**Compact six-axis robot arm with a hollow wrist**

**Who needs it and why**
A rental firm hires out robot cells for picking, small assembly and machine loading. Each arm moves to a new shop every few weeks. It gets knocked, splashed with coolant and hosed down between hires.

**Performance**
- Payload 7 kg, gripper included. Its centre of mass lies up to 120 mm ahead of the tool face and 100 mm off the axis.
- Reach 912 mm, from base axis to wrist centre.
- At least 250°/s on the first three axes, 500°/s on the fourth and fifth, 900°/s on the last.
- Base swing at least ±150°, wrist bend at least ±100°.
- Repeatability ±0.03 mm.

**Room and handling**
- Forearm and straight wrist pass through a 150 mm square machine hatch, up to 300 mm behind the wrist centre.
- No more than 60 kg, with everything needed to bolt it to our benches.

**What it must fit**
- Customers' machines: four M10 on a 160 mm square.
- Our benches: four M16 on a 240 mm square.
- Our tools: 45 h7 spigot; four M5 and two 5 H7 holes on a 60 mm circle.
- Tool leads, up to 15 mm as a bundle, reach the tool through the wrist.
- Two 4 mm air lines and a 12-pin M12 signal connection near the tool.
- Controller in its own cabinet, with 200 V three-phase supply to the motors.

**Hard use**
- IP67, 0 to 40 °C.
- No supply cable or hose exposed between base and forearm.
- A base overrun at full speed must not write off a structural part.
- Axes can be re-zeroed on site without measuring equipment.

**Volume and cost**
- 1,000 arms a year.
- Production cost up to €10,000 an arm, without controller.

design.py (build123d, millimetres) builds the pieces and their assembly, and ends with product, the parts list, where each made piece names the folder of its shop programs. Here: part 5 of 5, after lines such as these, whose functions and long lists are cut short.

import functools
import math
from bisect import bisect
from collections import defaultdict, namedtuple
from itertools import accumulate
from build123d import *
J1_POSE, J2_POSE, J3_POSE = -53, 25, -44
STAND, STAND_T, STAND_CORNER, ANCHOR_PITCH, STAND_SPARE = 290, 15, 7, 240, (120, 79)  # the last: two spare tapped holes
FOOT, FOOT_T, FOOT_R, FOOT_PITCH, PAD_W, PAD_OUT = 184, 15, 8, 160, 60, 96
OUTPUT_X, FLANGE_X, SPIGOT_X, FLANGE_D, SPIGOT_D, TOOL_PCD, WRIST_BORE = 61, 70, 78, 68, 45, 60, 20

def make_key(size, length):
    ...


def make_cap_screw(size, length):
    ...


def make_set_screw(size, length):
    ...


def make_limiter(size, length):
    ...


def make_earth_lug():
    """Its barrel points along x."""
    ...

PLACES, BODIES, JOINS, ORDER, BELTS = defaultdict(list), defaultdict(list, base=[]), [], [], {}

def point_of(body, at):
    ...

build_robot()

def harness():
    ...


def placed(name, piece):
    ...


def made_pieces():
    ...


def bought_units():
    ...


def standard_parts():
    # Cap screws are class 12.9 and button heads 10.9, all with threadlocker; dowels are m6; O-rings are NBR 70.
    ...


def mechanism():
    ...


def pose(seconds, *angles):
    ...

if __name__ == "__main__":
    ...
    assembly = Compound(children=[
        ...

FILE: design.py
        *placed("Set screw M3x3", make_set_screw(3, 3)),  # Set screw M3x3
        *placed("Set screw M4x6", make_set_screw(4, 6)),  # Set screw M4x6
        *placed("Key 3x3x14", make_key(3, 14)),  # Key 3x3x14
        *placed("Key 3x3x8", make_key(3, 8)),  # Key 3x3x8
        *placed("Key 5x5x14", make_key(5, 14)),  # Key 5x5x14
        *placed("Limiter M3x3.3", make_limiter(3, 3.3)),  # Limiter M3x3.3
        *placed("Limiter M4x11.3", make_limiter(4, 11.3)),  # Limiter M4x11.3
        *placed("Limiter M4x3.3", make_limiter(4, 3.3)),  # Limiter M4x3.3
        *placed("Limiter M4x4", make_limiter(4, 4)),  # Limiter M4x4
        *placed("Anchor screw", make_cap_screw(16, STAND_T + 3)),  # Anchor screw
        *placed("Earth lug", make_earth_lug()),  # Earth lug
    ])

    product = {
        "name": "Six-axis arm, 7 kg, 912 mm", "yearly": 1000,
        "pieces": made_pieces() | bought_units() | standard_parts(), "bodies": dict(BODIES), "joins": JOINS, **mechanism(), "order": ORDER,
        "tools": [{"on": "Tool flange-1", "at": point_of("flange", Pos(SPIGOT_X, 0, 0)), "payload_kg": 7}],
        # Rails, all from the controller in its own cabinet, whose two-channel stop circuit cuts the amplifiers and lets the brakes close:
        #   motors    200 V three-phase, an amplifier for each axis; 4.4, 4, 2.8, 1.4, 1 and 1 A rated, and 8.8, 9, 5.3, 2.9, 1.8 and 1.7 A at
        #             the peak to which it limits them; power socket, black leads: three phases and an earth each, of 0.75 mm2 for J1 to J3 and
        #             of 0.5 mm2 for J4 to J6
        #   brakes    24 V, a fused output for each axis, 0.4 A each; two more wires of 0.2 mm2 in the same leads
        #   earth     to each motor's frame in its lead, and by green-yellow wires of 1.25 mm2 to a screw of its own on the panel and on each
        #             link through which 200 V runs
        #   encoders  5 V, 0.1 A each, and a serial input of each amplifier; signal socket, grey leads of three pairs, 0.2 mm2
        #   back-up   3.6 V from the cell through the battery board, 0.3 mA; red and black leads to the encoders' wires at the signal socket
        #   tool      24 V, fused at 1.5 A; signal socket to user socket, orange lead of six pairs, 0.2 mm2; air at 5 bar in two blue tubes
        # The power socket's 14 contacts of size 16 (13 A, 0.5 to 1.3 mm2) take the twelve wires of J1 to J3 and the two green-yellow ones;
        # 24 of its 27 of size 20 (7.5 A, 0.2 to 0.6 mm2) take the twelve of J4 to J6 and the twelve of the brakes.
        "cables": harness(),
        "show": [pose(1.1, -70, -25, -15, 0, -50, 0), pose(0.6, -70, -42, -17, 0, -31, 90), pose(0.6, -70, -15, -5, 0, -70, 90),
                 pose(1.5, 105, 15, 10, 100, 60, -180),
                 pose(0.8, 105, -30, 25, 180, -5, -270), pose(1.6, J1_POSE, J2_POSE, J3_POSE, 0, 0, 0)],
        "stands": False, "mounted": ["Stand plate-1", *(f"Anchor screw-{k}" for k in range(1, 5))], "part_of": "robot cell",
        "spec": {"grams": 53300, "ip": 67, "volts": 200, "mates": [["Base-1", f"holes {FOOT_PITCH}"], ["Tool flange-1", f"PCD {TOOL_PCD}"]]},
    }
